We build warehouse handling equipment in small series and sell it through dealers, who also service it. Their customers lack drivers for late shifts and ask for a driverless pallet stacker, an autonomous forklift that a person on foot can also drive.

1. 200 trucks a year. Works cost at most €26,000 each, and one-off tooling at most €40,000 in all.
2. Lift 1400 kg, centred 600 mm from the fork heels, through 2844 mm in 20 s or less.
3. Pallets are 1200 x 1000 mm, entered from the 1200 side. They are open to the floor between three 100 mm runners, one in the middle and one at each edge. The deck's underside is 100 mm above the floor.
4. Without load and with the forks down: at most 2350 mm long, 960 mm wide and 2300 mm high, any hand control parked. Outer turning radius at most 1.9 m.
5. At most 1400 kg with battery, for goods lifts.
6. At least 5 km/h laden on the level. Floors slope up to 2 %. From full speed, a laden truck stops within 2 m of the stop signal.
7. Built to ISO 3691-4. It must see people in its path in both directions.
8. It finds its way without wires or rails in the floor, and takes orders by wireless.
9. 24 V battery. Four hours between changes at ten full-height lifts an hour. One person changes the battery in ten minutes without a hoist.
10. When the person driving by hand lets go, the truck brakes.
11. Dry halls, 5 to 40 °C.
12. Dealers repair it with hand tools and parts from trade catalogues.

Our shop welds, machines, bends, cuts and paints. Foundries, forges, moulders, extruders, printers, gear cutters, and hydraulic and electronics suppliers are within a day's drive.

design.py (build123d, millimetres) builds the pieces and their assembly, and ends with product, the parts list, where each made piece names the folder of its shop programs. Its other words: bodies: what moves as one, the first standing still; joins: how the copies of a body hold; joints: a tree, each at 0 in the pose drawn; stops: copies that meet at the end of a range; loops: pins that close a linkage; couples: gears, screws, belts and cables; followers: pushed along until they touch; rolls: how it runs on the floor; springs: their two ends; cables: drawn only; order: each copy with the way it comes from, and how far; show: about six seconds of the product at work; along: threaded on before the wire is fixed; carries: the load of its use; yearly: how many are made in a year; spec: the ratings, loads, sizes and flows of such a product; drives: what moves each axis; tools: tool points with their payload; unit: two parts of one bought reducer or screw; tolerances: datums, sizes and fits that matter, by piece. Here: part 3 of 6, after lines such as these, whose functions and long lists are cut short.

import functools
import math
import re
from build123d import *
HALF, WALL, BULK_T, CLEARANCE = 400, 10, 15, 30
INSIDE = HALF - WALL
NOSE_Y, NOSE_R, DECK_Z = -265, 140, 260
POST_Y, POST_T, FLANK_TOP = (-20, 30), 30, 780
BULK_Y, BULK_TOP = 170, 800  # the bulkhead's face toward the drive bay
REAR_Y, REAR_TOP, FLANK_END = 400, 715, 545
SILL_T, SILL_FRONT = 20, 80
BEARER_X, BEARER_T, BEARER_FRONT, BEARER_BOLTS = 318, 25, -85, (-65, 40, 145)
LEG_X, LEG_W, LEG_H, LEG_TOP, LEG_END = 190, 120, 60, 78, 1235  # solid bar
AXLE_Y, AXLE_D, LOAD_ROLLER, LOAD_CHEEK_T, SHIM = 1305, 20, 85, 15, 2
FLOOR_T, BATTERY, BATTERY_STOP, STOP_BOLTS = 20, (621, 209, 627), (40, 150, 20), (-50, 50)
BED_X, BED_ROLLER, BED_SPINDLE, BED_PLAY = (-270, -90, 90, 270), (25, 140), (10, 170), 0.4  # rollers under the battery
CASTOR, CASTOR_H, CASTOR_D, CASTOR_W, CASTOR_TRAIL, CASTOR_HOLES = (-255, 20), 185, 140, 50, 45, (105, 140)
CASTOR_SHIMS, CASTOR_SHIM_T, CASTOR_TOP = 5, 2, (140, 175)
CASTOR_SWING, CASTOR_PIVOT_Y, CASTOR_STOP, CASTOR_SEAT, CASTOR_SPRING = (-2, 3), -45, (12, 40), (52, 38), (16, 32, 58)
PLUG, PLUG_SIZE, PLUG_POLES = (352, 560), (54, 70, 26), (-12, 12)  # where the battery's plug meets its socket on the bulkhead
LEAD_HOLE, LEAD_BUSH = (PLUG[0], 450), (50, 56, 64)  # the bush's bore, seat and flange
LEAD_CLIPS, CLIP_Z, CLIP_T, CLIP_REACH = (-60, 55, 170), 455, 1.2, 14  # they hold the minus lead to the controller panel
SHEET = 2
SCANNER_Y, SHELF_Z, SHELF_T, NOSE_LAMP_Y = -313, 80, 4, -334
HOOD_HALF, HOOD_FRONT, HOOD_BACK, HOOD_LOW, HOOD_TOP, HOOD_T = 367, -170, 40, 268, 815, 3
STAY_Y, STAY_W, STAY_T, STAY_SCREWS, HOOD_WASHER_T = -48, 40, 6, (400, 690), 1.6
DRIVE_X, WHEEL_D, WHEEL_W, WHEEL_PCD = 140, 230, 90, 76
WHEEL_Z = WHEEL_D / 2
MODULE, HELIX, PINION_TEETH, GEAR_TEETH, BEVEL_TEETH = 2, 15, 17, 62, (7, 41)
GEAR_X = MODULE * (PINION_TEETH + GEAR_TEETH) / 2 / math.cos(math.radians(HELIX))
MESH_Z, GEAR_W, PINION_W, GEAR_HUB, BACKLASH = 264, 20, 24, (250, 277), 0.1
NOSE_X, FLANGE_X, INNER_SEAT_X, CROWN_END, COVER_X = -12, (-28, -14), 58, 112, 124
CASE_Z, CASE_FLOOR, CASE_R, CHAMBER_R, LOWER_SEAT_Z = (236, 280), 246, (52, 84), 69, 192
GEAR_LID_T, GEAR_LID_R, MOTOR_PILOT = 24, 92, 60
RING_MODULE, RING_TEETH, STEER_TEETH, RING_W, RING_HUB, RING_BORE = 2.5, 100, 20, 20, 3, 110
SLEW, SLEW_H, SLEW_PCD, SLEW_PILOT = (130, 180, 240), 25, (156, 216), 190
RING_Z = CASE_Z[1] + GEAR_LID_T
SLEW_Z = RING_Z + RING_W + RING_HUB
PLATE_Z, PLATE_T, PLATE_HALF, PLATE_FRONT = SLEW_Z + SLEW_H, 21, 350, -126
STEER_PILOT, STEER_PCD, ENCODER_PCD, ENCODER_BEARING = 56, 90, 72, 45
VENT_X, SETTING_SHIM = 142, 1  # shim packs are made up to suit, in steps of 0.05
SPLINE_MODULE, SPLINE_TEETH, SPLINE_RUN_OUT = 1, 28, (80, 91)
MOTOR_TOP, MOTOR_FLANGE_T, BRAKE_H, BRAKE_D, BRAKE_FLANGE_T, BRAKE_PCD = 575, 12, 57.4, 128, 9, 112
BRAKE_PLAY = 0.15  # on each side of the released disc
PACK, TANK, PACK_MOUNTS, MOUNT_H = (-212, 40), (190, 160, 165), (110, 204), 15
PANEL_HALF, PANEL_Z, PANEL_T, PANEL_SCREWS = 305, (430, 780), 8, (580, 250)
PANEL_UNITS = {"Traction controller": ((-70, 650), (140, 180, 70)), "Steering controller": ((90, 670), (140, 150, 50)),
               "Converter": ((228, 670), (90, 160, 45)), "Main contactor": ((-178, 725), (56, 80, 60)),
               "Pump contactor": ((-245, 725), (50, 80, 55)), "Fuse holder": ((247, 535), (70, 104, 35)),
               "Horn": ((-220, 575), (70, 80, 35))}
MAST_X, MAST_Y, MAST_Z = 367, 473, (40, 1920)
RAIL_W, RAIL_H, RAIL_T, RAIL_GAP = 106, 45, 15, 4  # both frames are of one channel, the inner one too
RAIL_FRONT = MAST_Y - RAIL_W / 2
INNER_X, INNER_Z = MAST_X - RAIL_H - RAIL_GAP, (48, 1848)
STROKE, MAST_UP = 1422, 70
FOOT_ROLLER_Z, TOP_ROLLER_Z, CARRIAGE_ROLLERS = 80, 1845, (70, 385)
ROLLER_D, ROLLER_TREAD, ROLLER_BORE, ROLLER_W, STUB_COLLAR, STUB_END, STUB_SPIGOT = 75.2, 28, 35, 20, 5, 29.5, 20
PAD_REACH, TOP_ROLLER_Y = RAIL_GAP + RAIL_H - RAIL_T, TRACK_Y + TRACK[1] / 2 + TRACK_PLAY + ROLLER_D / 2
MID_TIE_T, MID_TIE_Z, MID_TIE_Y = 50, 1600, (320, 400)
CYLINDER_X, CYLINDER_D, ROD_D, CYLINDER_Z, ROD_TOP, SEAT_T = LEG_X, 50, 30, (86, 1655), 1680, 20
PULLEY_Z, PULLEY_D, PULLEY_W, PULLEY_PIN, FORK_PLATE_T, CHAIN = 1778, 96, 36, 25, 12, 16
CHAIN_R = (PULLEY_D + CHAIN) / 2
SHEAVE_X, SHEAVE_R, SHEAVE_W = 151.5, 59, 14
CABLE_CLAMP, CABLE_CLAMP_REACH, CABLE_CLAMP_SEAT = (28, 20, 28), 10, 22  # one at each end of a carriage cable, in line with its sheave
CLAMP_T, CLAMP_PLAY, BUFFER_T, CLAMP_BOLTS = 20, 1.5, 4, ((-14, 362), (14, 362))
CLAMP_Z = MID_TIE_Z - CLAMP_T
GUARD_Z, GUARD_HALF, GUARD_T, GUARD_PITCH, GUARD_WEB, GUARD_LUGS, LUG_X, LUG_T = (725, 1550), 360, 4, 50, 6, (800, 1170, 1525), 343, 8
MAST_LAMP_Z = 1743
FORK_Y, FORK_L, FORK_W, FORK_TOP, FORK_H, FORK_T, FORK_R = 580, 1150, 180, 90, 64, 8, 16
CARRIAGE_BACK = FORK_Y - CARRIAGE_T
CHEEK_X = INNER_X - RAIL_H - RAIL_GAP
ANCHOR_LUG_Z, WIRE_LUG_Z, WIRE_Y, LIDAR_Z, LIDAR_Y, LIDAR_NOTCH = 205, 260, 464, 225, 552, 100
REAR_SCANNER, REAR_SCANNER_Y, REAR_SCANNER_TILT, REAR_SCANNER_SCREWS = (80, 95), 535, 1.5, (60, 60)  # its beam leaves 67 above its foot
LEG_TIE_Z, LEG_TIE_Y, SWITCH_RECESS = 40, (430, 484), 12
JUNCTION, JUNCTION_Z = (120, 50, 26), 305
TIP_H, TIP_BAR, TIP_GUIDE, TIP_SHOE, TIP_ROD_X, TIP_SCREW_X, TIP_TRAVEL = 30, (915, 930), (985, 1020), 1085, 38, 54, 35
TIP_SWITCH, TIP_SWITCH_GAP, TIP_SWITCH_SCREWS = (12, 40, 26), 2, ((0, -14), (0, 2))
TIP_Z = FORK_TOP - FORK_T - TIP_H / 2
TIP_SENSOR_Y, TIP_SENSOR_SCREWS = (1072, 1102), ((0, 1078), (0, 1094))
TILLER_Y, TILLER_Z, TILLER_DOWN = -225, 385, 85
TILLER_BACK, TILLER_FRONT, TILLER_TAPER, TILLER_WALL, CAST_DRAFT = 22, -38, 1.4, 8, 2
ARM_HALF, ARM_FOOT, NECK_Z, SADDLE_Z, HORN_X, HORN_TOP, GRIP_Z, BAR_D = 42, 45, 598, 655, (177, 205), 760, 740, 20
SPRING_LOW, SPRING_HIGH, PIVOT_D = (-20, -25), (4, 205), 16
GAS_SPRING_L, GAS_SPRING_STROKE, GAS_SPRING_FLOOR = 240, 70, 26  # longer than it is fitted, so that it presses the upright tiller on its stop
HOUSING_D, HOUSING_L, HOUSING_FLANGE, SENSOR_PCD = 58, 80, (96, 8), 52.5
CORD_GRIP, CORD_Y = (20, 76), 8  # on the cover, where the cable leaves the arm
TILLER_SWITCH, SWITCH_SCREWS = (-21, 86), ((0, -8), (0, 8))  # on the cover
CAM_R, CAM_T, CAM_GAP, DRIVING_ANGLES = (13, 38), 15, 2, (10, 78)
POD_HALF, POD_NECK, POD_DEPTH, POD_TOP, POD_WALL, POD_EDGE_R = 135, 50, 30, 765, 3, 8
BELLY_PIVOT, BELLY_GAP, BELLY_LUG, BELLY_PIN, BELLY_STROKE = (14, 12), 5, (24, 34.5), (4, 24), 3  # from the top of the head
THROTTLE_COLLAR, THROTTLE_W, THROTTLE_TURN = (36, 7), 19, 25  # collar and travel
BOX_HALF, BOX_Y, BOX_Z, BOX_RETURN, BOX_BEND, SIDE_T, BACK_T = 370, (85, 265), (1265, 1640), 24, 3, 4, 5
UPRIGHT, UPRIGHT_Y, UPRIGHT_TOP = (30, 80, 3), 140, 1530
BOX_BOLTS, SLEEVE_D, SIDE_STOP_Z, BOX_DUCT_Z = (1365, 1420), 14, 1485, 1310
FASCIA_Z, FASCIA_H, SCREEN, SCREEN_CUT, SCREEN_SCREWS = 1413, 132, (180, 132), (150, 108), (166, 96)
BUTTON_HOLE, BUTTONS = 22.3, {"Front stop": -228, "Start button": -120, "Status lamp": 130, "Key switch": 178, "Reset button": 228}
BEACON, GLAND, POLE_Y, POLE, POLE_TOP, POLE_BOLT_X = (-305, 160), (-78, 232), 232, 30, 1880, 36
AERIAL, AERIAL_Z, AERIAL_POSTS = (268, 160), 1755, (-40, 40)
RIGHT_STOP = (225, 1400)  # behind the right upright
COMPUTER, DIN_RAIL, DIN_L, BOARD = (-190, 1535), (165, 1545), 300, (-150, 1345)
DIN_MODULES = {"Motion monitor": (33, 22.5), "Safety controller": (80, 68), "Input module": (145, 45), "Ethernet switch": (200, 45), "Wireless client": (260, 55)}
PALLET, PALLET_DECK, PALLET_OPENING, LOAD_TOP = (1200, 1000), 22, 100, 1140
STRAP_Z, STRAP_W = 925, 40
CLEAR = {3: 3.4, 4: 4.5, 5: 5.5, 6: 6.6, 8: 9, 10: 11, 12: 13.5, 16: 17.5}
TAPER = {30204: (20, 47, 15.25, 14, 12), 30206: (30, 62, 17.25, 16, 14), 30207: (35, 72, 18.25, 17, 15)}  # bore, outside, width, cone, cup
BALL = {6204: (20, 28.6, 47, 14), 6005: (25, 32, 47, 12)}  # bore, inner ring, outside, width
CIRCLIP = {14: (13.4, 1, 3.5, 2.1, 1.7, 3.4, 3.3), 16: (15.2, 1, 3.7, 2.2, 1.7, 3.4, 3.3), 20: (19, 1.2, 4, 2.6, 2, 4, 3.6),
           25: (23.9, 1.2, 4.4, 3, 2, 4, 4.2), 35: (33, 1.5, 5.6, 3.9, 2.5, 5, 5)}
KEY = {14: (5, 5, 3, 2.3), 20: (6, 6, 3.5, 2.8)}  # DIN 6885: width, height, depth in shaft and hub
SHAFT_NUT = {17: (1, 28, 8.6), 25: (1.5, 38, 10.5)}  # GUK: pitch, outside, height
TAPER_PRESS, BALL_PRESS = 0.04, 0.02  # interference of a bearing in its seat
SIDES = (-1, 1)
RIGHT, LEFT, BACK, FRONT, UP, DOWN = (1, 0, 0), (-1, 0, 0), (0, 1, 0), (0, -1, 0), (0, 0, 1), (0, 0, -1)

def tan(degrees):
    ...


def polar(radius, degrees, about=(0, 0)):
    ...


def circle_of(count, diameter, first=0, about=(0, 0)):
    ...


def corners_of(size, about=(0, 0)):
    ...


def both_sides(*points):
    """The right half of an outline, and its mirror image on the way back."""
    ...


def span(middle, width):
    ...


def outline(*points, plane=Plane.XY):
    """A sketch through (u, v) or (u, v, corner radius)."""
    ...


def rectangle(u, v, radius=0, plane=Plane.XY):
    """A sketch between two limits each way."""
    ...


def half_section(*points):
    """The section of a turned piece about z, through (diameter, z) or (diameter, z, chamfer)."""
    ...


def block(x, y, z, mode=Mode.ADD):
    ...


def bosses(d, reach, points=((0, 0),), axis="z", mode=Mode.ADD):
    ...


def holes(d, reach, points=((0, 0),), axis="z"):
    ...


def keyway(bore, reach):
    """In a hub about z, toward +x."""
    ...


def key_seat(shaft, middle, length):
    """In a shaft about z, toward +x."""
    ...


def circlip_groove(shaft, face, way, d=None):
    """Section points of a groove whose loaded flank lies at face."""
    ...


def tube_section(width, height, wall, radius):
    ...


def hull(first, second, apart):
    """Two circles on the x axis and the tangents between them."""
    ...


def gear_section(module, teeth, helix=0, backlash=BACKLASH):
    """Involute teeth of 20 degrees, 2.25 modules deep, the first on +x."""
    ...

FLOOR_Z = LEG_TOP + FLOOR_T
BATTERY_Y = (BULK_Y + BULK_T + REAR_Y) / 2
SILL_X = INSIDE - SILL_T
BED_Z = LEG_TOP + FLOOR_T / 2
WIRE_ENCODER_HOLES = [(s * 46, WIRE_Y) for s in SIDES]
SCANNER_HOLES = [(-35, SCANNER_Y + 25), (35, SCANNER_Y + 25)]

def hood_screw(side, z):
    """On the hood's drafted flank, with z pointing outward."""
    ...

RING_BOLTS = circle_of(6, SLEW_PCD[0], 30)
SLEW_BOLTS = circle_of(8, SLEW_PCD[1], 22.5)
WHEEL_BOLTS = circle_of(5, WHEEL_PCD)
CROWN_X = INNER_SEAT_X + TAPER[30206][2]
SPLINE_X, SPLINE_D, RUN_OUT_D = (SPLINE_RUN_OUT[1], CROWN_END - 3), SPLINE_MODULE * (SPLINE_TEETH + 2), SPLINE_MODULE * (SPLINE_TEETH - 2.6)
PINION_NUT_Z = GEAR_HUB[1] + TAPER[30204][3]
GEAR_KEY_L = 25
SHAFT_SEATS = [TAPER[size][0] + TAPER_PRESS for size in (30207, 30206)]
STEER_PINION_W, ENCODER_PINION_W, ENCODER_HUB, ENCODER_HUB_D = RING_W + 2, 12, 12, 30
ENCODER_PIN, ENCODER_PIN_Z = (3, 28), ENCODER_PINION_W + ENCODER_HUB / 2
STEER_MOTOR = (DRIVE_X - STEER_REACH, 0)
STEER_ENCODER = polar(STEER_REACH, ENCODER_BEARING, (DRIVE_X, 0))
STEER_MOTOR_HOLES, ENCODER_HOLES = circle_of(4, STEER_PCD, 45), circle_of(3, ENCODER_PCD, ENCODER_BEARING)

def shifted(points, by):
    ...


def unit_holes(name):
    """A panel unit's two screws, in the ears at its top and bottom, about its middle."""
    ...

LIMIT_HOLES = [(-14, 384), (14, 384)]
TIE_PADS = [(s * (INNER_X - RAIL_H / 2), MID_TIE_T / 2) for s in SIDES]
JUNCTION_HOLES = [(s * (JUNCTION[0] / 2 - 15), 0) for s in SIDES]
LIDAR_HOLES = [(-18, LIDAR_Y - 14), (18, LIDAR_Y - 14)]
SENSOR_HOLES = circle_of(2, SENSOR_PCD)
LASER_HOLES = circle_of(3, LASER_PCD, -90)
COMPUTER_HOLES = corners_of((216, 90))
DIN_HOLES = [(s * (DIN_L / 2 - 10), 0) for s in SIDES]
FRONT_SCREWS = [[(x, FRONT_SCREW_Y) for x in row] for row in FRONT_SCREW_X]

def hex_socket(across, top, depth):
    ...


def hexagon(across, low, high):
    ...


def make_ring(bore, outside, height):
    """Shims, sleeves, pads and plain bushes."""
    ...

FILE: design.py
def raceway(size, z):
    bore, outside = TAPER[size][:2]
    return (bore + outside) / 2 + 0.04 * outside + 2 * z * tan(14)


def make_taper_cup(size):
    _, outside, _, _, cup = TAPER[size]
    with BuildPart() as ring:
        revolve(half_section((raceway(size, 0), 0), (outside, 0, 0.6), (outside, cup), (raceway(size, cup), cup)), Axis.Z)
    return ring.part


def make_taper_cone(size):
    bore, _, width, cone, cup = TAPER[size]
    with BuildPart() as ring:
        revolve(half_section((bore, width - cone), (raceway(size, width - cone) - 0.08, width - cone), (raceway(size, cup) - 0.08, cup), (bore + 12, width), (bore, width, 0.6)), Axis.Z)
    return ring.part


def make_circlip(shaft):
    groove, thickness, lug, width, hole, wide, gap = CIRCLIP[shaft]
    inner, across = groove / 2, (gap + wide) / 2
    down = math.sqrt((inner + lug - hole) ** 2 - across ** 2)
    with BuildPart() as clip:
        with BuildSketch() as flat:
            with Locations((0, 0.2 * width)):
                Circle(inner + 0.8 * width)
            with Locations((-across, -0.6 * inner), (across, -0.6 * inner)):
                Rectangle(wide, inner + lug, align=(Align.CENTER, Align.MAX))
            Circle(inner + lug, mode=Mode.INTERSECT)
            Circle(inner, mode=Mode.SUBTRACT)
            Rectangle(gap, inner + 2 * lug, align=(Align.CENTER, Align.MAX), mode=Mode.SUBTRACT)
            fillet(flat.vertices(), 0.15 * width)
        extrude(amount=thickness)
        holes(hole, (0, thickness), [(-across, -down), (across, -down)])
    return clip.part


def make_key(shaft, length):
    """As it lies in a shaft about z."""
    width, height, depth, _ = KEY[shaft]
    with BuildPart() as key:
        with BuildSketch(Plane.YZ.offset(shaft / 2 - depth)):
            SlotOverall(length, width, rotation=90)
        extrude(amount=height)
    return key.part


def make_spring_pin(d, length):
    return make_ring(0.6 * d, d, length)


def make_flanged_bush():
    with BuildPart() as bush:
        revolve(half_section((16.04, 1), (24, 1), (24, 0), (18, 0), (18, -11), (16.04, -11)), Axis.Z)
    return bush.part


def make_shaft_seal():
    with BuildPart() as seal:
        revolve(half_section((72, 0), (72, 8), (68, 8), (68, 2), (55, 2), (55, 7), (49.6, 6), (52, 0)), Axis.Z)
    return seal.part


def make_cover_o_ring():
    with BuildPart() as ring:
        Torus((146 + 2.5) / 2, 2.5 / 2)
    return ring.part


def make_shaft_nut(d):
    _, outside, height = SHAFT_NUT[d]
    with BuildPart() as nut:
        revolve(half_section((d, 0), (outside - 4, 0), (outside, 2), (outside, height - 3.5), (outside - 5, height - 3.5), (outside - 5, height, 1), (d, height)), Axis.Z)
        with PolarLocations(outside / 2, 4):
            Box(4, 5, 2 * height, mode=Mode.SUBTRACT)
    return nut.part


def make_oil_plug():
    with BuildPart() as plug:
        revolve(half_section((0, 3), (17, 3, 0.5), (17, 0), (12, 0), (12, -10, 0.7), (0, -10)), Axis.Z)
        hex_socket(6, 3, 6)
    return plug.part


def make_tube_plug(width, depth):
    with BuildPart() as plug:
        extrude(rectangle(span(0, width), span(0, depth), 6), 4)
        extrude(tube_section(width - 6, depth - 6, 2, 3), -12)
    return plug.part


# ---------------------------------------------------------------- bought units: wheels, drives and hydraulics

def make_load_roller():
    half, seat, width = LOAD_ROLLER / 2, BALL[6204][2] - BALL_PRESS, BALL[6204][3]
    with BuildPart() as hub:
        revolve(half_section((seat, -half, 0.5), (62, -half), (62, half), (seat, half, 0.5), (seat, half - width), (41, half - width), (41, width - half), (seat, width - half)), Axis.Z)
    return hub.part


def make_tread(bore, outside, width):
    with BuildPart() as tread:
        revolve(outline((bore / 2, -width / 2), (outside / 2, -width / 2, 4), (outside / 2, width / 2, 4), (bore / 2, width / 2), plane=Plane.XZ), Axis.Z)
    return tread.part


WHEEL_DISC = (FLANGE_X[0] - 12, FLANGE_X[0])


def make_wheel_centre():
    half = WHEEL_W / 2
    with BuildPart() as centre:
        revolve(half_section((50, WHEEL_DISC[0]), (160, WHEEL_DISC[0]), (172, -half), (190, -half), (190, half), (174, half), (168, WHEEL_DISC[1], 6), (50, WHEEL_DISC[1], 1)), Axis.Z)
        holes(CLEAR[12], WHEEL_DISC, WHEEL_BOLTS)
    return centre.part


def make_castor_top():
    """z runs from its mounting face."""
    with BuildPart() as top:
        extrude(rectangle(span(0, CASTOR_TOP[0]), span(0, CASTOR_TOP[1]), 12), -10)
        bosses(84, (-18, -10))
        bosses(30, (-28, -18))
        holes(CLEAR[10], (-10, 0), corners_of(CASTOR_HOLES))
    return top.part


CASTOR_AXLE, CASTOR_CROWN = CASTOR_D / 2 - CASTOR_H, -36
CASTOR_PIVOT, CASTOR_HALF = (CASTOR_PIVOT_Y, CASTOR_AXLE), CASTOR_SEAT[0] + CASTOR_SPRING[1] / 2 + 2
CASTOR_SEATS, CASTOR_SEAT_Z = [(s * CASTOR_SEAT[0], CASTOR_SEAT[1]) for s in SIDES], CASTOR_CROWN - CASTOR_SPRING[2]


def make_castor_fork():
    """The swivelling crown, with a leg for the arm's pivot and stop pin, and a spigot for each spring."""
    with BuildPart() as fork:
        extrude(Pos(0, 0, CASTOR_CROWN) * outline(*both_sides((CASTOR_W / 2 + 9, CASTOR_PIVOT_Y - 18, 8), (CASTOR_HALF, 0, 30), (CASTOR_HALF, CASTOR_SEAT[1] + 18, 16))), 10)
        extrude(outline((CASTOR_PIVOT_Y - 15, CASTOR_CROWN), (CASTOR_PIVOT_Y - 15, CASTOR_AXLE - 16, 12), (CASTOR_PIVOT_Y + 15, CASTOR_AXLE - 16, 12), (CASTOR_PIVOT_Y + 15, CASTOR_CROWN),
                        plane=Plane.YZ), CASTOR_W / 2 + 0.8, both=True)
        bosses(100, (CASTOR_CROWN, -18.05))
        holes(30.1, (-28.1, -18))
        bosses(16, span(0, CASTOR_W + 24), [CASTOR_PIVOT], "x")
        bosses(CASTOR_STOP[0], span(0, CASTOR_W + 20), [polar(CASTOR_STOP[1], 90, CASTOR_PIVOT)], "x")
        bosses(CASTOR_SPRING[0] - 1, (CASTOR_CROWN - 6, CASTOR_CROWN), CASTOR_SEATS)
    return fork.part


def make_castor_arm():
    """Trails the wheel under two springs, 76 long when free. The fork's stop pin stands in a larger hole, which lets the wheel drop 3 and rise 5."""
    (pin, reach), (low, high) = CASTOR_STOP, CASTOR_SWING
    with BuildPart() as arm:
        extrude(outline((CASTOR_PIVOT_Y - 18, CASTOR_AXLE - 20, 16), (CASTOR_TRAIL + 22, CASTOR_AXLE - 20, 16), (CASTOR_TRAIL + 22, CASTOR_SEAT_Z + 2, 4),
                        (CASTOR_PIVOT_Y - 18, CASTOR_AXLE + reach + 24, 16), plane=Plane.YZ), CASTOR_W / 2 + 9, both=True)
        block(span(0, 2 * CASTOR_HALF), span(CASTOR_SEAT[1], CASTOR_SPRING[1] + 4), (CASTOR_SEAT_Z - 10, CASTOR_SEAT_Z))
        block(span(0, CASTOR_W + 2), (-100, 100), (-200, 0), Mode.SUBTRACT)
        bosses(20, span(0, CASTOR_W + 30), [(CASTOR_TRAIL, CASTOR_AXLE)], "x")
        bosses(CASTOR_SPRING[0] - 1, (CASTOR_SEAT_Z, CASTOR_SEAT_Z + 6), CASTOR_SEATS)
        holes(16.1, span(0, 2 * CASTOR_W), [CASTOR_PIVOT], "x")
        holes(pin + 4 * reach * math.sin(math.radians(high - low) / 4), span(0, 2 * CASTOR_W), [polar(reach, 90 - (low + high) / 2, CASTOR_PIVOT)], "x")
    return arm.part


def make_castor_wheel():
    half = CASTOR_W / 2
    with BuildPart() as wheel:
        revolve(half_section((20.1, -half - 0.8), (50, -half - 0.8), (56, -10), (98, -10), (104, -half), (CASTOR_D, -half, 4), (CASTOR_D, half, 4), (104, half), (98, 10), (56, 10),
                             (50, half + 0.8), (20.1, half + 0.8)), Axis.Z)
    return wheel.part


def make_crown_wheel():
    face, pilot, minor = CROWN_X + SETTING_SHIM, SHAFT_SEATS[1] + 0.02, RUN_OUT_D + 0.8
    with BuildPart() as crown:
        revolve(half_section((pilot, face, 0.5), (46, face), (46, 100), (92, 100), (96, GEAR_X + 10.4), (140, GEAR_X + 14.4), (140, 108), (60, 108), (52, CROWN_END), (minor, CROWN_END),
                             (minor, SPLINE_X[0]), (pilot, SPLINE_X[0])), Axis.Z)
        extrude(Pos(0, 0, SPLINE_X[0]) * gear_section(SPLINE_MODULE, SPLINE_TEETH, backlash=BACKLASH / 2), CROWN_END - SPLINE_X[0], dir=UP, mode=Mode.SUBTRACT)
    return crown.part


PINION_THREAD = (PINION_NUT_Z - 1, PINION_NUT_Z + 9)


def make_bevel_pinion():
    """Its nut clamps both cones, the spacer and the gear against the shoulder, so the bearings take the teeth's thrust both ways."""
    seat, d, (start, end) = LOWER_SEAT_Z + TAPER[30204][2] - TAPER[30204][3], TAPER[30204][0] + BALL_PRESS, PINION_THREAD
    with BuildPart() as pinion:
        revolve(half_section((0, WHEEL_Z + 48), (20, WHEEL_Z + 48), (28, WHEEL_Z + 70), (26, WHEEL_Z + 70), (26, seat), (d, seat), (d, start - 1.5, 0.5), (15.4, start - 1.5), (15.4, start),
                             (17, start), (17, end, 0.6), (0, end)), Axis.Z)
        key_seat(20, MESH_Z, GEAR_KEY_L)
    return pinion.part


def make_slewing_inner():
    with BuildPart() as ring:
        revolve(half_section((SLEW[0], 0), (SLEW[1], 0), (SLEW[1], 8), (SLEW[1] + 9, 12.5), (SLEW[1], 17), (SLEW[1], SLEW_H), (SLEW[0], SLEW_H, 1)), Axis.Z)
        holes(CLEAR[8], (0, SLEW_H), RING_BOLTS)
    return ring.part


def make_slewing_outer():
    bore = SLEW[1] + 0.1
    with BuildPart() as ring:
        revolve(half_section((bore, 0), (SLEW[2], 0, 1), (SLEW[2], SLEW_H, 1), (SLEW_PILOT - 0.1, SLEW_H), (SLEW_PILOT - 0.1, SLEW_H + 4, 0.5), (bore, SLEW_H + 4),
                             (bore, 17), (bore + 9, 12.5), (bore, 8)), Axis.Z)
        holes(8, (0, SLEW_H), SLEW_BOLTS)
    return ring.part


BRAKE_HOLES, MOTOR_ENCODER_HOLES = circle_of(3, BRAKE_PCD, 90), circle_of(2, 66)
MOTOR_STUDS = [(-86, y) for y in (-20, 0, 20)]
PINION_Z = span(MESH_Z, PINION_W)

BRAKE_KEY_Z = MOTOR_TOP + BRAKE_FLANGE_T + 10


def make_traction_motor():
    flange = PLATE_Z + MOTOR_FLANGE_T
    with BuildPart() as motor:
        revolve(half_section((20.1, CASE_Z[1] + 4), (MOTOR_PILOT - 0.05, CASE_Z[1] + 4, 1), (MOTOR_PILOT - 0.05, RING_Z + 1), (RING_BORE - 0.2, RING_Z + 1, 1), (RING_BORE - 0.2, SLEW_Z + 1),
                             (SLEW[0] - 0.1, SLEW_Z + 1, 1), (SLEW[0] - 0.1, PLATE_Z), (176, PLATE_Z), (176, flange), (126, flange), (126, MOTOR_TOP - 30), (138, MOTOR_TOP - 30),
                             (138, MOTOR_TOP, 4), (25.1, MOTOR_TOP), (25.1, 530.2), (71, 530.2), (71, 389.8), (20.1, 389.8)), Axis.Z)
        with Locations((0, 0, (flange + MOTOR_TOP - 30) / 2)):
            with PolarLocations(64, 24, 7.5):
                Box(10, 4, MOTOR_TOP - 30 - flange)
        block((-98, -60), span(0, 60), (MOTOR_TOP - 30, MOTOR_TOP - 8))
        bosses(14, (MOTOR_TOP - 8, MOTOR_TOP + 6), MOTOR_STUDS)
        holes(CLEAR[8], (PLATE_Z, flange), RING_BOLTS)
        holes(6, (MOTOR_TOP - 16, MOTOR_TOP), BRAKE_HOLES)
    return motor.part


def make_traction_rotor():
    low, shoulder, top = PINION_Z[0] - 3.5, MOTOR_TOP + BRAKE_FLANGE_T, MOTOR_TOP + BRAKE_H
    with BuildPart() as rotor:
        revolve(half_section((0, low), (14, low, 0.5), *circlip_groove(14, PINION_Z[0], -1)[::-1], (14, PINION_Z[1]), (20, PINION_Z[1]), (20, 390), (70, 390), (70, 530), (25, 530),
                             (25, shoulder), (20, shoulder), (20, top - 4, 0.5), (10, top - 4), (10, top + 38, 0.5), (0, top + 38)), Axis.Z)
        key_seat(14, MESH_Z, 20)
        key_seat(20, BRAKE_KEY_Z, 16)
    return rotor.part


def make_brake():
    """Flange, three sleeves, and the magnet with its armature."""
    armature = BRAKE_FLANGE_T + 9 + BRAKE_PLAY
    with BuildPart() as brake:
        add(make_ring(60, BRAKE_D, BRAKE_FLANGE_T))
        revolve(half_section((35, armature), (BRAKE_D - 1, armature), (BRAKE_D - 1, armature + 7), (BRAKE_D, armature + 7), (BRAKE_D, BRAKE_H, 1), (35, BRAKE_H)), Axis.Z)
        bosses(10, (BRAKE_FLANGE_T, armature), BRAKE_HOLES)
        holes(6.4, (0, BRAKE_H), BRAKE_HOLES)
        holes(4, (BRAKE_H - 10, BRAKE_H), MOTOR_ENCODER_HOLES)
    return brake.part


def make_brake_disc():
    with BuildPart() as disc:
        revolve(half_section((20, 0), (30, 0), (30, BRAKE_PLAY), (95, BRAKE_PLAY), (95, 9), (34, 9), (34, 20), (20, 20)), Axis.Z)
        keyway(20, (0, 20))
    return disc.part


def make_motor_encoder():
    with BuildPart() as encoder:
        revolve(half_section((18.1, 0), (74, 0), (74, 3), (56, 3), (56, 30, 2), (18.1, 30)), Axis.Z)
        holes(CLEAR[4], (0, 3), MOTOR_ENCODER_HOLES)
    return encoder.part


def hub_with_set_screw(bore, outside, length):
    with BuildPart() as hub:
        add(make_ring(bore + 0.02, outside, length))
        holes(3, (0, outside), [(0, length - 4)], "x")
    return hub.part


def make_motor_encoder_hub():
    return hub_with_set_screw(10, 18, 38)


PLATE_TOP = PLATE_Z + PLATE_T
STEER_PINION_Z, ENCODER_PINION_Z = RING_Z - 1, RING_Z + 5
STEER_KEY_Z = STEER_PINION_Z + STEER_PINION_W / 2
STEER_MOTOR_TOP, STEER_ENCODER_TOP = 560, 425


def make_steering_motor():
    nose = SLEW_Z + 8
    with BuildPart() as motor:
        revolve(half_section((25.1, nose), (STEER_PILOT - 0.05, nose, 1), (STEER_PILOT - 0.05, PLATE_TOP), (104, PLATE_TOP), (104, PLATE_TOP + 10), (72, PLATE_TOP + 10), (72, 450), (78, 450),
                             (78, STEER_MOTOR_TOP, 5), (0, STEER_MOTOR_TOP), (0, 400.2), (25.1, 400.2)), Axis.Z)
        holes(CLEAR[6], (PLATE_TOP, PLATE_TOP + 10), STEER_MOTOR_HOLES)
    return motor.part


def make_steering_shaft():
    low, shoulder = STEER_PINION_Z - 4, STEER_PINION_Z + STEER_PINION_W
    with BuildPart() as shaft:
        revolve(half_section((0, low), (20, low, 0.5), *circlip_groove(20, STEER_PINION_Z, -1)[::-1], (20, shoulder), (25, shoulder), (25, 400), (0, 400)), Axis.Z)
        key_seat(20, STEER_KEY_Z, 20)
    return shaft.part


def make_steering_encoder():
    with BuildPart() as encoder:
        revolve(half_section((10.1, PLATE_Z - 8), (STEER_PILOT - 0.05, PLATE_Z - 8, 1), (STEER_PILOT - 0.05, PLATE_TOP), (84, PLATE_TOP), (84, PLATE_TOP + 6), (58, PLATE_TOP + 6),
                             (58, STEER_ENCODER_TOP, 3), (0, STEER_ENCODER_TOP), (0, 380.2), (10.1, 380.2)), Axis.Z)
        holes(CLEAR[5], (PLATE_TOP, PLATE_TOP + 6), ENCODER_HOLES)
    return encoder.part


def make_encoder_shaft():
    with BuildPart() as shaft:
        revolve(half_section((0, ENCODER_PINION_Z), (10, ENCODER_PINION_Z, 0.5), (10, 380), (0, 380)), Axis.Z)
        holes(ENCODER_PIN[0], span(0, 10), [(0, ENCODER_PINION_Z + ENCODER_PIN_Z)], "x")
    return shaft.part


def make_rubber_mount():
    with BuildPart() as mount:
        revolve(half_section((0, -16), (8, -16, 0.6), (8, 0), (25, 0), (25, MOUNT_H), (8, MOUNT_H), (8, MOUNT_H - 10), (0, MOUNT_H - 10)), Axis.Z)
    return mount.part


PACK_Z, PACK_BLOCK, PACK_MOTOR = PLATE_TOP + MOUNT_H, (124, 124, 72), (116, 210)
PACK_PORTS = [(y, 45) for y in (10, 40)]
PACK_STUDS = [(-22, 20), (22, 20)]


def make_power_pack():
    """Motor above and tank below the block that holds the gear pump and the relief, check and lowering valves."""
    d, length = PACK_MOTOR
    low, top = PACK_BLOCK[2], PACK_BLOCK[2] + length
    with BuildPart() as pack:
        extrude(rectangle(span(0, TANK[0]), span(0, TANK[1]), 20), -TANK[2])
        fillet(pack.edges().group_by(Axis.Z)[0], 15)
        bosses(28, (0, 14), [(-84, 0)])  # filler
        extrude(rectangle(span(0, PACK_MOUNTS[0] + 30), span(0, PACK_MOUNTS[1] + 30), 15), 12)
        block(span(0, PACK_BLOCK[0]), span(0, PACK_BLOCK[1]), (0, low))
        bosses(24, (0, PACK_BLOCK[0] / 2 + 16), PACK_PORTS, "x")  # G3/8
        bosses(40, (-PACK_BLOCK[1] / 2 - 55, 0), [(0, 44)], "y")  # coil of the lowering valve
        revolve(half_section((0, low), (d + 4, low), (d + 4, low + 14), (d, low + 14), (d, top, 8), (0, top)), Axis.Z)
        bosses(14, (top, top + 14), PACK_STUDS)
        holes(CLEAR[8], (0, 12), corners_of(PACK_MOUNTS))
    return pack.part


PORT_Z = CYLINDER_Z[0] + 22


def make_cylinder_barrel():
    """The port, with its burst valve, faces +x."""
    (low, high), collar = CYLINDER_Z, CLAMP_Z - BUFFER_T
    with BuildPart() as barrel:
        revolve(half_section((0, low - 7), (20, low - 7, 2), (20, low), (CYLINDER_D, low), (CYLINDER_D, collar - 14), (62, collar - 14), (62, collar), (CYLINDER_D, collar), (CYLINDER_D, high, 2),
                             (ROD_D + 0.1, high), (ROD_D + 0.1, high - 50), (40, high - 50),
                             (40, low + 35), (0, low + 35)), Axis.Z)
        bosses(24, (0, 42), [(0, PORT_Z)], "x")  # G3/8
    return barrel.part


def make_cylinder_rod():
    low = CYLINDER_Z[0] + 35
    with BuildPart() as rod:
        revolve(half_section((0, low), (39.9, low, 1), (39.9, low + 62), (ROD_D, low + 62), (ROD_D, ROD_TOP, 1), (10, ROD_TOP), (10, ROD_TOP - 25), (0, ROD_TOP - 25)), Axis.Z)
    return rod.part


ANCHOR_PIN_Z = 70


def make_chain_anchor():
    """z runs from the face that its nut bears on."""
    with BuildPart() as anchor:
        revolve(half_section((0, -22), (16, -22, 1), (16, 48), (0, 48)), Axis.Z)
        extrude(rectangle(span(0, 18), (48, ANCHOR_PIN_Z + 9), 4, Plane.YZ), 11, both=True)
        block(span(0, 8), span(0, 20), (ANCHOR_PIN_Z - 10, ANCHOR_PIN_Z + 9), Mode.SUBTRACT)
        bosses(6, span(0, 24), [(0, ANCHOR_PIN_Z)], "x")
    return anchor.part


TREAD_Z = (RAIL_GAP - STUB_COLLAR, RAIL_GAP - STUB_COLLAR + ROLLER_TREAD)
RACE_Z = sum(TREAD_Z) / 2


def make_guide_roller():
    low, high = TREAD_Z
    with BuildPart() as roller:
        revolve(half_section((50.1, low), (ROLLER_D, low, 1), (ROLLER_D, high, 1), (50.1, high), (50.1, RACE_Z + 4), (58.1, RACE_Z), (50.1, RACE_Z - 4)), Axis.Z)
    return roller.part


def make_guide_roller_race():
    with BuildPart() as race:
        revolve(half_section((ROLLER_BORE, 0, 0.5), (50, 0), (50, RACE_Z - 4), (58, RACE_Z), (50, RACE_Z + 4), (50, ROLLER_W), (ROLLER_BORE, ROLLER_W, 0.5)), Axis.Z)
    return race.part


def spring_eye():
    bosses(18, span(0, 8), axis="x")
    block(span(0, 8), span(0, 12), (0, 18))
    holes(8.1, span(0, 8), axis="x")


def make_gas_spring_rod():
    with BuildPart() as rod:
        spring_eye()
        bosses(10, (16, GAS_SPRING_L - GAS_SPRING_STROKE - GAS_SPRING_FLOOR))
    return rod.part


def make_gas_spring_tube():
    with BuildPart() as tube:
        spring_eye()
        revolve(half_section((0, 18), (22, 18, 3), (22, 128, 2), (10.1, 128), (10.1, GAS_SPRING_FLOOR), (0, GAS_SPRING_FLOOR)), Axis.Z)
    return tube.part


def make_grip():
    with BuildPart() as grip:
        revolve(half_section((BAR_D - 0.5, 0), (32, 0, 2), (34, 48), (32, 96, 2), (BAR_D - 0.5, 96)), Axis.Z)
    return grip.part


THROTTLE_SCREW = [(0, THROTTLE_COLLAR[1] / 2)]


def make_throttle_hub():
    """The throttle's fixed half, with its Hall sensor, centring spring and stops; z runs outward along the bar."""
    (d, collar), bore = THROTTLE_COLLAR, BAR_D + 0.05
    lip = collar + THROTTLE_W + 0.2
    with BuildPart() as hub:
        revolve(half_section((bore, 0), (d, 0, 1), (d, collar), (26, collar), (26, lip), (31, lip), (31, lip + 1.5), (bore, lip + 1.5)), Axis.Z)
        holes(4, (-d / 2, 0), THROTTLE_SCREW, "x")
    return hub.part


def make_throttle():
    with BuildPart() as throttle:
        extrude(hull(22, 9, 26), THROTTLE_W)
        fillet(throttle.edges().filter_by(Plane.XY), 4)
        holes(26.1, (0, THROTTLE_W))
    return throttle.part


PLUNGER_LOW = -5


def make_belly_switch():
    floor = PLUNGER_LOW - BELLY_STROKE
    with BuildPart() as switch:
        revolve(half_section((0, -12), (20, -12), (20, -POD_WALL), (16, -POD_WALL), (16, 0), (20, 0), (20, 2), (8.1, 2), (8.1, PLUNGER_LOW + 2), (10.1, PLUNGER_LOW + 2), (10.1, floor), (0, floor)), Axis.Z)
    return switch.part


def make_belly_plunger():
    with BuildPart() as plunger:
        revolve(half_section((0, PLUNGER_LOW), (10, PLUNGER_LOW), (10, PLUNGER_LOW + 2), (8, PLUNGER_LOW + 2), (8, BELLY_PIVOT[1], 2), (0, BELLY_PIVOT[1])), Axis.Z)
    return plunger.part


def make_tiller_sensor():
    """z runs down from the housing's end."""
    with BuildPart() as sensor:
        revolve(half_section((38, 0), (HOUSING_D, 0), (HOUSING_D, 26, 1), (33.1, 26), (33.1, 3), (38, 3)), Axis.Z)
        holes(CLEAR[3], (0, 26), SENSOR_HOLES)
    return sensor.part


def make_tiller_switch():
    """About its screws, z from the cover. Its nose looks at the pivot."""
    face = CAM_R[1] + CAM_GAP - TILLER_SWITCH[1]
    with BuildPart() as switch:
        extrude(rectangle(span(0, 16), (face + 4, 14), 2), TILLER_BACK + 7)
        bosses(12, (face, face + 4), [(0, TILLER_BACK)], "y")
        holes(4, (0, 9), SWITCH_SCREWS)
    return switch.part


def make_tiller_sensor_hub():
    return hub_with_set_screw(25, 33, 32)


# ---------------------------------------------------------------- bought units: electrics

BATTERY_POSTS, BATTERY_RIM, BATTERY_LEAD_Z = [(280, -40), (280, 40)], 45, 600


def make_battery():
    """The capped posts lie below the tray's rim, and their leads leave through the end wall. It is pulled out by the handle on its other end."""
    wide, deep, high = BATTERY
    cells = high - BATTERY_RIM
    with BuildPart() as battery:
        extrude(rectangle(span(0, wide), span(0, deep), 6), high)
        extrude(Pos(0, 0, high) * rectangle(span(0, wide - 10), span(0, deep - 10)), -BATTERY_RIM, mode=Mode.SUBTRACT)
        with Locations((0, 0, cells + 7)):
            with GridLocations(50, 0, 12, 1):
                Cylinder(15, 14)  # cell plugs
        bosses(28, (cells, cells + 30), BATTERY_POSTS)
        holes(18, span(wide / 2, 12), [(y, BATTERY_LEAD_Z) for _, y in BATTERY_POSTS], "x")
        extrude(Pos(-wide / 2, 0, high * 2 / 3) * tube_section(110, 150, 15, 25), 15)
    return battery.part


def make_bed_roller():
    d, length = BED_ROLLER
    with BuildPart() as roller:
        revolve(half_section((BED_SPINDLE[0] + 0.1, -length / 2), (d, -length / 2, 1), (d, length / 2, 1), (BED_SPINDLE[0] + 0.1, length / 2)), Axis.Z)
        holes(BED_SPINDLE[0] + 2.1, span(0, length - 11.8))
    return roller.part


def make_bed_spindle():
    d, length = BED_SPINDLE
    with BuildPart() as spindle:
        bosses(d, span(0, length))
        bosses(d + 2, span(0, BED_ROLLER[1] - 12))
    return spindle.part


def make_battery_socket():
    """y runs from its mouth."""
    wide, long, deep = PLUG_SIZE
    with BuildPart() as socket:
        extrude(rectangle(span(0, wide), (0, long), 4), deep)
        block(span(0, wide - 10), (0, 25), (4, deep - 4), Mode.SUBTRACT)
        holes(CLEAR[6], (0, deep), [(dx, long / 2) for dx in PLUG_POLES])
    return socket.part


def make_battery_plug():
    """Its nose grips in the socket; it is pulled out upward by its loop."""
    wide, long, deep = PLUG_SIZE
    with BuildPart() as plug:
        extrude(rectangle(span(0, wide), (-long, 0), 4), deep)
        block(span(0, wide - 10 + 0.04), (0, 25), (4, deep - 4))
        extrude(Plane.YZ * Pos(-long / 2, deep + 20) * tube_section(60, 56, 8, 12), 5, both=True)
    return plug.part


STUD_H = 16
# Power studs on the front of each panel unit
STUDS = {"Traction controller": {"B+": (-50, 50), "B-": (-50, -50), "U": (50, 55), "V": (50, 25), "W": (50, -5)},
         "Steering controller": {"B+": (-50, 45), "B-": (-50, -45)}, "Converter": {"B+": (20, -50), "B-": (-20, -50)},
         "Main contactor": {"in": (0, -13), "out": (0, 13)}, "Pump contactor": {"in": (0, 13), "out": (0, -13)},
         "Fuse holder": {"in": (18, -22), "out": (-18, -22), "steering in": (18, 0), "steering out": (-18, 0), "control": (-18, 22), "key": (18, 22)}, "Horn": {}}


def make_panel_unit(name):
    wide, high, deep = PANEL_UNITS[name][1]
    with BuildPart() as unit:
        extrude(rectangle(span(0, wide), span(0, high), 6), 4)
        extrude(rectangle(span(0, wide - 4), span(0, high - 32), 6), deep)
        chamfer(unit.edges().group_by(Axis.Z)[-1], 2)
        if STUDS[name]:
            bosses(14, (deep, deep + STUD_H), STUDS[name].values())
        holes(CLEAR[6], (0, 4), unit_holes(name))
    return unit.part


def panel_barrel(d, behind):
    """The threaded neck and the contacts of a unit that a nut holds in one panel hole; z runs out from the panel's face."""
    neck = min(15, behind - 3)
    revolve(half_section((0, 0), (d, 0), (d, -neck), (d - 3, -neck), (d - 3, -behind), (0, -behind)), Axis.Z)


def make_panel_nut(d):
    with BuildPart() as nut:
        hexagon(d + 5, 0, 5)
        holes(d, (0, 5))
    return nut.part


BUTTON_BEHIND, KEY_BEHIND, GAUGE_BEHIND, LAMP_BEHIND = 42, 11, 36, 22


def make_stop_body():
    with BuildPart() as stop:
        panel_barrel(22, BUTTON_BEHIND)
        revolve(half_section((0, 0), (68, 0), (68, 2), (30, 2), (30, 12), (0, 12)), Axis.Z)
    return stop.part


def make_stop_head():
    with BuildPart() as head:
        revolve(outline((0, 12), (10, 12), (10, 20), (20, 22, 2), (20, 38, 10), (0, 39), plane=Plane.XZ), Axis.Z)
    return head.part


def make_button(d=22, behind=BUTTON_BEHIND):
    with BuildPart() as button:
        panel_barrel(d, behind)
        revolve(half_section((0, 0), (1.35 * d, 0), (1.35 * d, 8, 1), (1.05 * d, 8), (1.05 * d, 12, 1), (0, 12)), Axis.Z)
    return button.part


def make_key_switch():
    with BuildPart() as switch:
        panel_barrel(22, BUTTON_BEHIND)
        revolve(half_section((0, 0), (30, 0), (30, 12, 2), (0, 12)), Axis.Z)
        extrude(outline(*both_sides((4, 12), (4, 18), (11, 20, 3), (11, 40, 8)), plane=Plane.YZ), 1.5, both=True)
    return switch.part


def make_gauge():
    with BuildPart() as gauge:
        panel_barrel(52, GAUGE_BEHIND)
        revolve(half_section((0, 0), (84, 0), (84, 12, 5), (62, 12), (58, 8), (0, 8)), Axis.Z)
    return gauge.part


def make_nose_lamp():
    with BuildPart() as lamp:
        panel_barrel(22, LAMP_BEHIND)
        revolve(outline((0, 0), (32, 0), (32, 13, 10), (0, 17), plane=Plane.XZ), Axis.Z)
    return lamp.part


def make_beacon_base():
    with BuildPart() as base:
        panel_barrel(22, LAMP_BEHIND)
        revolve(half_section((0, 0), (78, 0), (74, 60), (0, 60)), Axis.Z)
    return base.part


def make_lens(d, height):
    with BuildPart() as lens:
        revolve(outline((0, 0), (d / 2, 0), (d / 2, height, 9), (0, height), plane=Plane.XZ), Axis.Z)
    return lens.part


def make_mast_lamp():
    with BuildPart() as lamp:
        revolve(half_section((0, -7), (6, -7), (6, 0), (66, 0), (66, 12), (0, 12)), Axis.Z)
    return lamp.part


def make_cable_gland(d, bore, height):
    with BuildPart() as gland:
        bosses(d, (-12, 0))
        hexagon(d + 5, 0, height)
        holes(bore, (-12, height))
    return gland.part


def make_cord_grip():
    """z runs from the face that it is screwed to."""
    reach = TILLER_BACK - CORD_Y
    with BuildPart() as grip:
        extrude(outline(*both_sides((6, 0), (6, reach + 6, 5)), plane=Plane.XZ), 6, both=True)
        holes(6, span(0, 12), [(0, reach)], "y")
        holes(4, (0, 9))
    return grip.part


def make_blanking_plug():
    with BuildPart() as plug:
        revolve(half_section((0, 2), (29, 2, 1), (29, 0), (22, 0), (22, -15), (0, -15)), Axis.Z)
    return plug.part


def make_grommet(bore, groove, lips, t):
    with BuildPart() as grommet:
        revolve(half_section((bore, -3), (lips, -3, 1), (lips, 0), (groove, 0), (groove, t), (lips, t), (lips, t + 3, 1), (bore, t + 3)), Axis.Z)
    return grommet.part


def make_lead_bush():
    """z runs from its flange into the bulkhead. Both mouths are flared."""
    (bore, seat, flange), end = LEAD_BUSH, BULK_T + 3
    with BuildPart() as bush:
        revolve(half_section((bore, -3, 1.5), (flange, -3, 1), (flange, 0), (seat + 0.4, 0), (seat + 0.4, end, 1), (bore, end, 1.5)), Axis.Z)
    return bush.part


def make_lead_clip():
    """About its screw. The lead lies along x."""
    lead = [(CLIP_REACH, 6 + CLIP_T)]
    with BuildPart() as clip:
        extrude(outline(*both_sides((5, -5, 4), (5, CLIP_REACH))), 2 * CLIP_T)
        bosses(12 + 2 * CLIP_T, span(0, 10), lead, "x")
        holes(12, span(0, 10), lead, "x")
        holes(4.4, (0, 2 * CLIP_T))
    return clip.part


def make_cable_clamp():
    """The cable lies along y, with the screw toward +x."""
    long, wide, high = CABLE_CLAMP
    with BuildPart() as clamp:
        extrude(rectangle(span(CABLE_CLAMP_REACH / 2, long), span(0, wide), 3), high)
        holes(7, span(0, wide), [(0, high / 2)], "y")
        holes(CLEAR[5], (0, high), [(CABLE_CLAMP_REACH, 0)])
        holes(10, (CABLE_CLAMP_SEAT, high), [(CABLE_CLAMP_REACH, 0)])
    return clamp.part


def make_screen():
    with BuildPart() as screen:
        extrude(rectangle(span(0, SCREEN[0]), span(0, SCREEN[1]), 8), 10)
        fillet(screen.edges().group_by(Axis.Z)[-1], 3)
        block(span(0, 128), span(0, 96), (8, 10), Mode.SUBTRACT)
        block(span(0, SCREEN_CUT[0] - 1), span(0, SCREEN_CUT[1] - 1), (-38, 0))
        holes(4, (0, 8), corners_of(SCREEN_SCREWS))
    return screen.part


def make_screen_glass():
    with BuildPart() as glass:
        block(span(0, 128), span(0, 96), (8, 9.5))
    return glass.part


def make_computer():
    with BuildPart() as computer:
        extrude(rectangle(span(0, 230), span(0, 110), 5), 3)
        block(span(0, 200), span(0, 110), (0, 52))
        with Locations((0, 0, 58)):
            with GridLocations(13, 0, 15, 1):
                Box(3, 110, 12)
        holes(CLEAR[4], (0, 3), COMPUTER_HOLES)
    return computer.part


def make_din_rail():
    """EN 60715, 35 x 7.5."""
    with BuildPart() as rail:
        extrude(outline(*both_sides((13.5, 0), (13.5, 6.5), (17.5, 6.5), (17.5, 7.5), (12.5, 7.5), (12.5, 1)), plane=Plane.YZ), DIN_L / 2, both=True)
        holes(CLEAR[4], (0, 1), DIN_HOLES)
    return rail.part


DIN_MODULE = (100, 95)


def make_din_module(name):
    wide = DIN_MODULES[name][1]
    with BuildPart() as module:
        extrude(outline(*both_sides((17.5, 7.5), (17.5, 6.5), (15.5, 6.5), (15.5, 3), (DIN_MODULE[0] / 2, 3), (DIN_MODULE[0] / 2, 70), (28, 70), (28, DIN_MODULE[1])), plane=Plane.YZ), wide / 2, both=True)
    return module.part


def make_navigation_laser():
    with BuildPart() as laser:
        extrude(rectangle(span(0, 136), span(0, 128), 30), 22)
        extrude(rectangle(span(0, 114), span(0, 110), 28), 112)
        fillet(laser.edges().group_by(Axis.Z)[-1], 12)
        holes(6, (0, 14), LASER_HOLES)
    return laser.part


def make_laser_head():
    with BuildPart() as head:
        revolve(half_section((0, 112), (44, 112), (52, 134), (70, 146), (96, 146), (96, 157, 3), (0, 157)), Axis.Z)
    return head.part


def make_aerial():
    with BuildPart() as aerial:
        extrude(rectangle(span(0, 320), span(0, 130), 20), 24)
        fillet(aerial.edges().group_by(Axis.Z)[-1], 8)
        holes(6, (0, 14), [(dx, 0) for dx in AERIAL_POSTS])
    return aerial.part


def make_aerial_post():
    length = AERIAL_Z - BOX_Z[1]
    with BuildPart() as post:
        hexagon(13, 0, length)
        bosses(6, (length, length + 10))
        holes(6, (0, 14))
    return post.part


def make_nose_scanner():
    """Mounted head down, so that it looks out through the skirt's slot."""
    with BuildPart() as scanner:
        extrude(outline(*both_sides((48, -45, 40), (48, 44, 5))), 152)
        block((-60, 60), (-60, 14), (10, 56), Mode.SUBTRACT)
        revolve(half_section((0, 10), (70, 10), (86, 56), (0, 56)), Axis.Z)
        holes(5, (0, 10), shifted(SCANNER_HOLES, (0, -SCANNER_Y)))
    return scanner.part


def make_scanner_display():
    with BuildPart() as display:
        extrude(rectangle(span(0, 16), (72, 112), 3, Plane.XZ.offset(45)), 2)
    return display.part


def make_rear_scanner():
    wide, high = REAR_SCANNER
    with BuildPart() as scanner:
        extrude(rectangle(span(0, wide), span(0, wide), 8), 52)
        revolve(half_section((0, 52), (62, 52), (72, high - 8), (76, high - 8), (76, high, 2), (0, high)), Axis.Z)
        holes(5, (0, 10), corners_of(REAR_SCANNER_SCREWS))
    return scanner.part


def make_pallet_laser():
    with BuildPart() as laser:
        extrude(rectangle(span(0, 50), span(0, 50), 4), 36)
        revolve(half_section((0, 36), (46, 36), (40, 70, 3), (0, 70)), Axis.Z)
        holes(4, (0, 10), shifted(LIDAR_HOLES, (0, -LIDAR_Y)))
    return laser.part


def make_barrel_sensor(d, length):
    """z runs back from its face."""
    with BuildPart() as sensor:
        revolve(half_section((0, 0), (d, 0, 0.5), (d, length - 8), (d - 3, length - 8), (d - 3, length), (0, length)), Axis.Z)
    return sensor.part


def make_photosensor():
    with BuildPart() as sensor:
        block(span(0, 20), TIP_SENSOR_Y, (0, 24))
        bosses(12, (TIP_SENSOR_Y[1], TIP_SENSOR_Y[1] + 3), [(0, TIP_H / 2)], "y")
        holes(3, (0, 8), TIP_SENSOR_SCREWS)
    return sensor.part


def make_tip_switch():
    """It senses sideways, at its front end."""
    wide, long, high = TIP_SWITCH
    with BuildPart() as switch:
        extrude(rectangle(span(0, wide), span(0, long), 1), high)
        holes(3, (0, 8), TIP_SWITCH_SCREWS)
    return switch.part


def make_limit_switch():
    """z runs down from the tie."""
    with BuildPart() as switch:
        block(span(0, 40), (-30, 12), (0, 40))
        holes(CLEAR[5], (0, 40), [(x, 0) for x, _ in LIMIT_HOLES])
    return switch.part


def make_junction_box():
    wide, high, deep = JUNCTION
    with BuildPart() as box:
        extrude(rectangle(span(0, wide), span(0, high), 5), deep)
        holes(CLEAR[5], (0, deep), JUNCTION_HOLES)
        holes(10, (deep - 6, deep), JUNCTION_HOLES)
    return box.part


def make_wire_encoder():
    with BuildPart() as encoder:
        extrude(rectangle(span(0, 108), span(WIRE_Y, 40), 5), 5)
        extrude(rectangle(span(0, 74), (0, 78), 8, Plane.XZ.offset(-WIRE_Y)), 22, both=True)
        bosses(12, (78, 90), [(0, WIRE_Y)])
        holes(CLEAR[6], (0, 5), WIRE_ENCODER_HOLES)
    return encoder.part


# ---------------------------------------------------------------- the load

def make_pallet():
    """Open underneath, as a stacker needs. z runs from the underside of its deck."""
    wide, long = PALLET
    with BuildPart() as pallet:
        with Locations((0, long / 2, PALLET_DECK / 2)):
            with GridLocations(0, (long - 120) / 6, 1, 7):
                Box(wide, 120, PALLET_DECK)
        for x in (-wide / 2 + 50, 0, wide / 2 - 50):
            block(span(x, 100), (0, long), (-PALLET_DECK, 0))
            block(span(x, 100), (0, long), (-PALLET_OPENING, PALLET_DECK - PALLET_OPENING))
            for y in (70, long / 2, long - 70):
                block(span(x, 100), span(y, 140), (PALLET_DECK - PALLET_OPENING, -PALLET_DECK))
    return pallet.part


def make_cartons():
    wide, long, high = PALLET[0] / 3, PALLET[1] / 2, (LOAD_TOP - FORK_TOP - PALLET_DECK) / 3
    with BuildPart() as cartons:
        block(span(0, PALLET[0] - 30), (15, PALLET[1] - 15), (0, 3 * high - 10))
        with Locations(*[(0, long, high * (k + 0.5) - 3) for k in range(3)]):
            with GridLocations(wide, long, 3, 2):
                Box(wide - 8, long - 8, high - 6)
    return cartons.part


def make_load_strap():
    """Drawn tight round the top layer."""
    with BuildPart() as strap:
        extrude(rectangle(span(0, PALLET[0] - 4), span(PALLET[1] / 2, PALLET[1] - 4), 2), STRAP_W)
        block(span(0, PALLET[0] - 8), span(PALLET[1] / 2, PALLET[1] - 8), (0, STRAP_W), Mode.SUBTRACT)
    return strap.part


# ---------------------------------------------------------------- where the copies stand

def at(x=0, y=0, z=0, up=UP, across=None):
    return Location(Plane((x, y, z), x_dir=across or (BACK if up[0] else RIGHT), z_dir=up))


def lengthwise(x):
    """For a plate drawn in y and z: it fills x and beyond."""
    return at(x, up=RIGHT)


def crosswise(y, x=0, z=0):
    """For a plate drawn in x and z: it fills y and what lies before."""
    return at(x, y, z, FRONT)


def pair(inner, thickness):
    """A plate drawn in y and z on each side, its inner face this far from the centre line."""
    return [lengthwise(-inner - thickness), lengthwise(inner)]


def outward(x, points):
    return [at(s * x, y, z, (s, 0, 0)) for s in SIDES for y, z in points]


def on(frame, points, z=0, flip=False):
    """At points of a frame's plane, pointing out of it or, flipped, the other way."""
    return [frame * at(u, v, z, DOWN if flip else UP) for u, v in points]


def within(frames, *places):
    return [frame * place for frame in frames for place in places]


FLOOR, ORIGIN = Location(), [(0, 0)]
DRIVE = Pos(DRIVE_X, 0, 0)
WHEEL = at(DRIVE_X, 0, WHEEL_Z, RIGHT)
LAYSHAFT = DRIVE * Pos(GEAR_X, 0, 0) * Rot(0, 0, 180 / GEAR_TEETH)
STEER_SHAFT = Pos(*STEER_MOTOR) * Rot(0, 0, 180 / STEER_TEETH)
# The ring has a tooth on +x; each pinion is turned to meet it.
ENCODER_SHAFT = Pos(*STEER_ENCODER) * Rot(0, 0, ENCODER_BEARING * (1 + RING_TEETH / STEER_TEETH) + 180 / STEER_TEETH)
AXLES = [at(s * LEG_X, AXLE_Y, LOAD_ROLLER / 2, (s, 0, 0)) for s in SIDES]
CASTOR_FRAME = Pos(*CASTOR, CASTOR_H)
POWER_PACK, TRAY = Pos(*PACK, PACK_Z), Pos(0, BATTERY_Y, FLOOR_Z)
BED = [at(x, BATTERY_Y, BED_Z, BACK) for x in BED_X]
SOCKET = at(PLUG[0], BULK_Y + BULK_T, PLUG[1], BACK)
PANEL = crosswise(BULK_Y - PANEL_T)
GUARD = crosswise(RAIL_FRONT - LUG_T)
INNER, CARRIAGE = Pos(0, 0, MAST_UP), Pos(0, 0, 2 * MAST_UP)
STUBS = [*[at(s * (MAST_X - RAIL_T), TOP_ROLLER_Y, TOP_ROLLER_Z, (-s, 0, 0)) for s in SIDES], *within([INNER], *outward(INNER_X, [(MAST_Y, FOOT_ROLLER_Z)])),
         *within([CARRIAGE], *outward(CHEEK_X, [(MAST_Y, z) for z in CARRIAGE_ROLLERS]))]
PADS = [*STUBS, *[at(x, RAIL_FRONT - PAD_REACH, MID_TIE_Z + z, BACK) for x, z in TIE_PADS]]
PULLEYS = within([INNER], *outward(CYLINDER_X, [(MAST_Y, PULLEY_Z)]))
ANCHORS = [*[Pos(s * CYLINDER_X, MAST_Y - CHAIN_R, CLAMP_Z) for s in SIDES], *[CARRIAGE * Pos(s * CYLINDER_X, MAST_Y + CHAIN_R, ANCHOR_LUG_Z) for s in SIDES]]
FORKS = [CARRIAGE * Pos(s * LEG_X, FORK_Y, 0) for s in SIDES]
JUNCTION_FRAME = CARRIAGE * crosswise(CARRIAGE_BACK, z=JUNCTION_Z)
CABLE_CLAMPS = [*[at(s * SHEAVE_X, MID_TIE_Y[1], MID_TIE_Z + MID_TIE_T / 2, BACK, (-s, 0, 0)) for s in SIDES],
                *[CARRIAGE * at(s * SHEAVE_X, CARRIAGE_BACK, JUNCTION_Z, FRONT, (-s, 0, 0)) for s in SIDES]]
TIP_FLOOR = TIP_Z - TIP_H / 2
SHOES = within(FORKS, *[Pos(s * TIP_ROD_X, TIP_SHOE, TIP_Z) * Rot(0, 90 - 90 * s, 0) for s in SIDES])
SWIVEL, TILLER = Pos(0, TILLER_Y, DECK_Z), Pos(0, TILLER_Y, TILLER_Z)
THROTTLES = [TILLER * at(s * (POD_NECK + 1), 0, GRIP_Z, (s, 0, 0)) * Rot(0, 0, 205 * s) for s in SIDES]
POD = TILLER * Pos(0, 0, POD_TOP)

SPRING_LEAN = math.degrees(math.atan2(SPRING_LOW[0] - SPRING_HIGH[0], SPRING_HIGH[1] - SPRING_LOW[1]))
SPRING_PINS = [TILLER * at(0, y, z, RIGHT) for y, z in (SPRING_LOW, SPRING_HIGH)]
FACE, BOX_BACK, BOX_TOP = crosswise(BOX_Y[0] - SHEET), crosswise(BOX_Y[1]), Pos(0, 0, BOX_Z[1])
SIDE_HOLES = outward(HALF, [(UPRIGHT_Y, SIDE_STOP_Z)])
BOX_HOLES = outward(BOX_HALF, [RIGHT_STOP])
STOP_BUTTONS = [*on(FACE, [(BUTTONS["Front stop"], FASCIA_Z)]), SIDE_HOLES[0], BOX_HOLES[1]]
FRONT_FIXINGS = [*on(FLOOR, FRONT_SCREWS[0], BOX_Z[0], True), *on(BOX_TOP, FRONT_SCREWS[1])]
LASER = Pos(0, POLE_Y, POLE_TOP)
STANDOFF_H = 12
BOARD_FRAME = BOX_BACK * Pos(*BOARD, STANDOFF_H - BACK_T)
MAST_LAMP = crosswise(RAIL_FRONT - LUG_T, -LUG_X, MAST_LAMP_Z)
HOOD_FIXINGS = [hood_screw(s, z) for s in SIDES for z in STAY_SCREWS]
OUTER_RAILS = ("Outer rail", "Right outer rail")
LEG_TIE = Pos(0, WIRE_Y, LEG_TIE_Z) * Rot(-REAR_SCANNER_TILT, 0, 0) * Pos(0, -WIRE_Y, 0)

PLACES = {
    # Chassis
    "Bulkhead": [crosswise(BULK_Y + BULK_T)],
    "Leg": [crosswise(LEG_END, s * LEG_X, LEG_TOP - LEG_H / 2) for s in SIDES],
    "Battery floor": [Pos(0, BATTERY_Y, LEG_TOP)],
    "Rear bulkhead": [crosswise(REAR_Y + BULK_T)],
    "Sill bar": pair(SILL_X, SILL_T), "Side plate": pair(INSIDE, WALL),
    "Nose band": [FLOOR],
    "Castor plate": [Pos(0, 0, CASTOR_H + CASTOR_SHIMS * CASTOR_SHIM_T)],
    "Deck": [Pos(0, 0, DECK_Z - WALL)],
    "Corner post": [Pos(s * (HALF - POST_T / 2), sum(POST_Y) / 2, DECK_Z) for s in SIDES],
    "Post plug": [Pos(s * (HALF - POST_T / 2), sum(POST_Y) / 2, FLANK_TOP) for s in SIDES],
    "Drive bearer": pair(BEARER_X, BEARER_T),
    "Hood stay": [hood_screw(s, 0) * at(z=-HOOD_T - STAY_T, across=(0, -1, 0)) for s in SIDES],
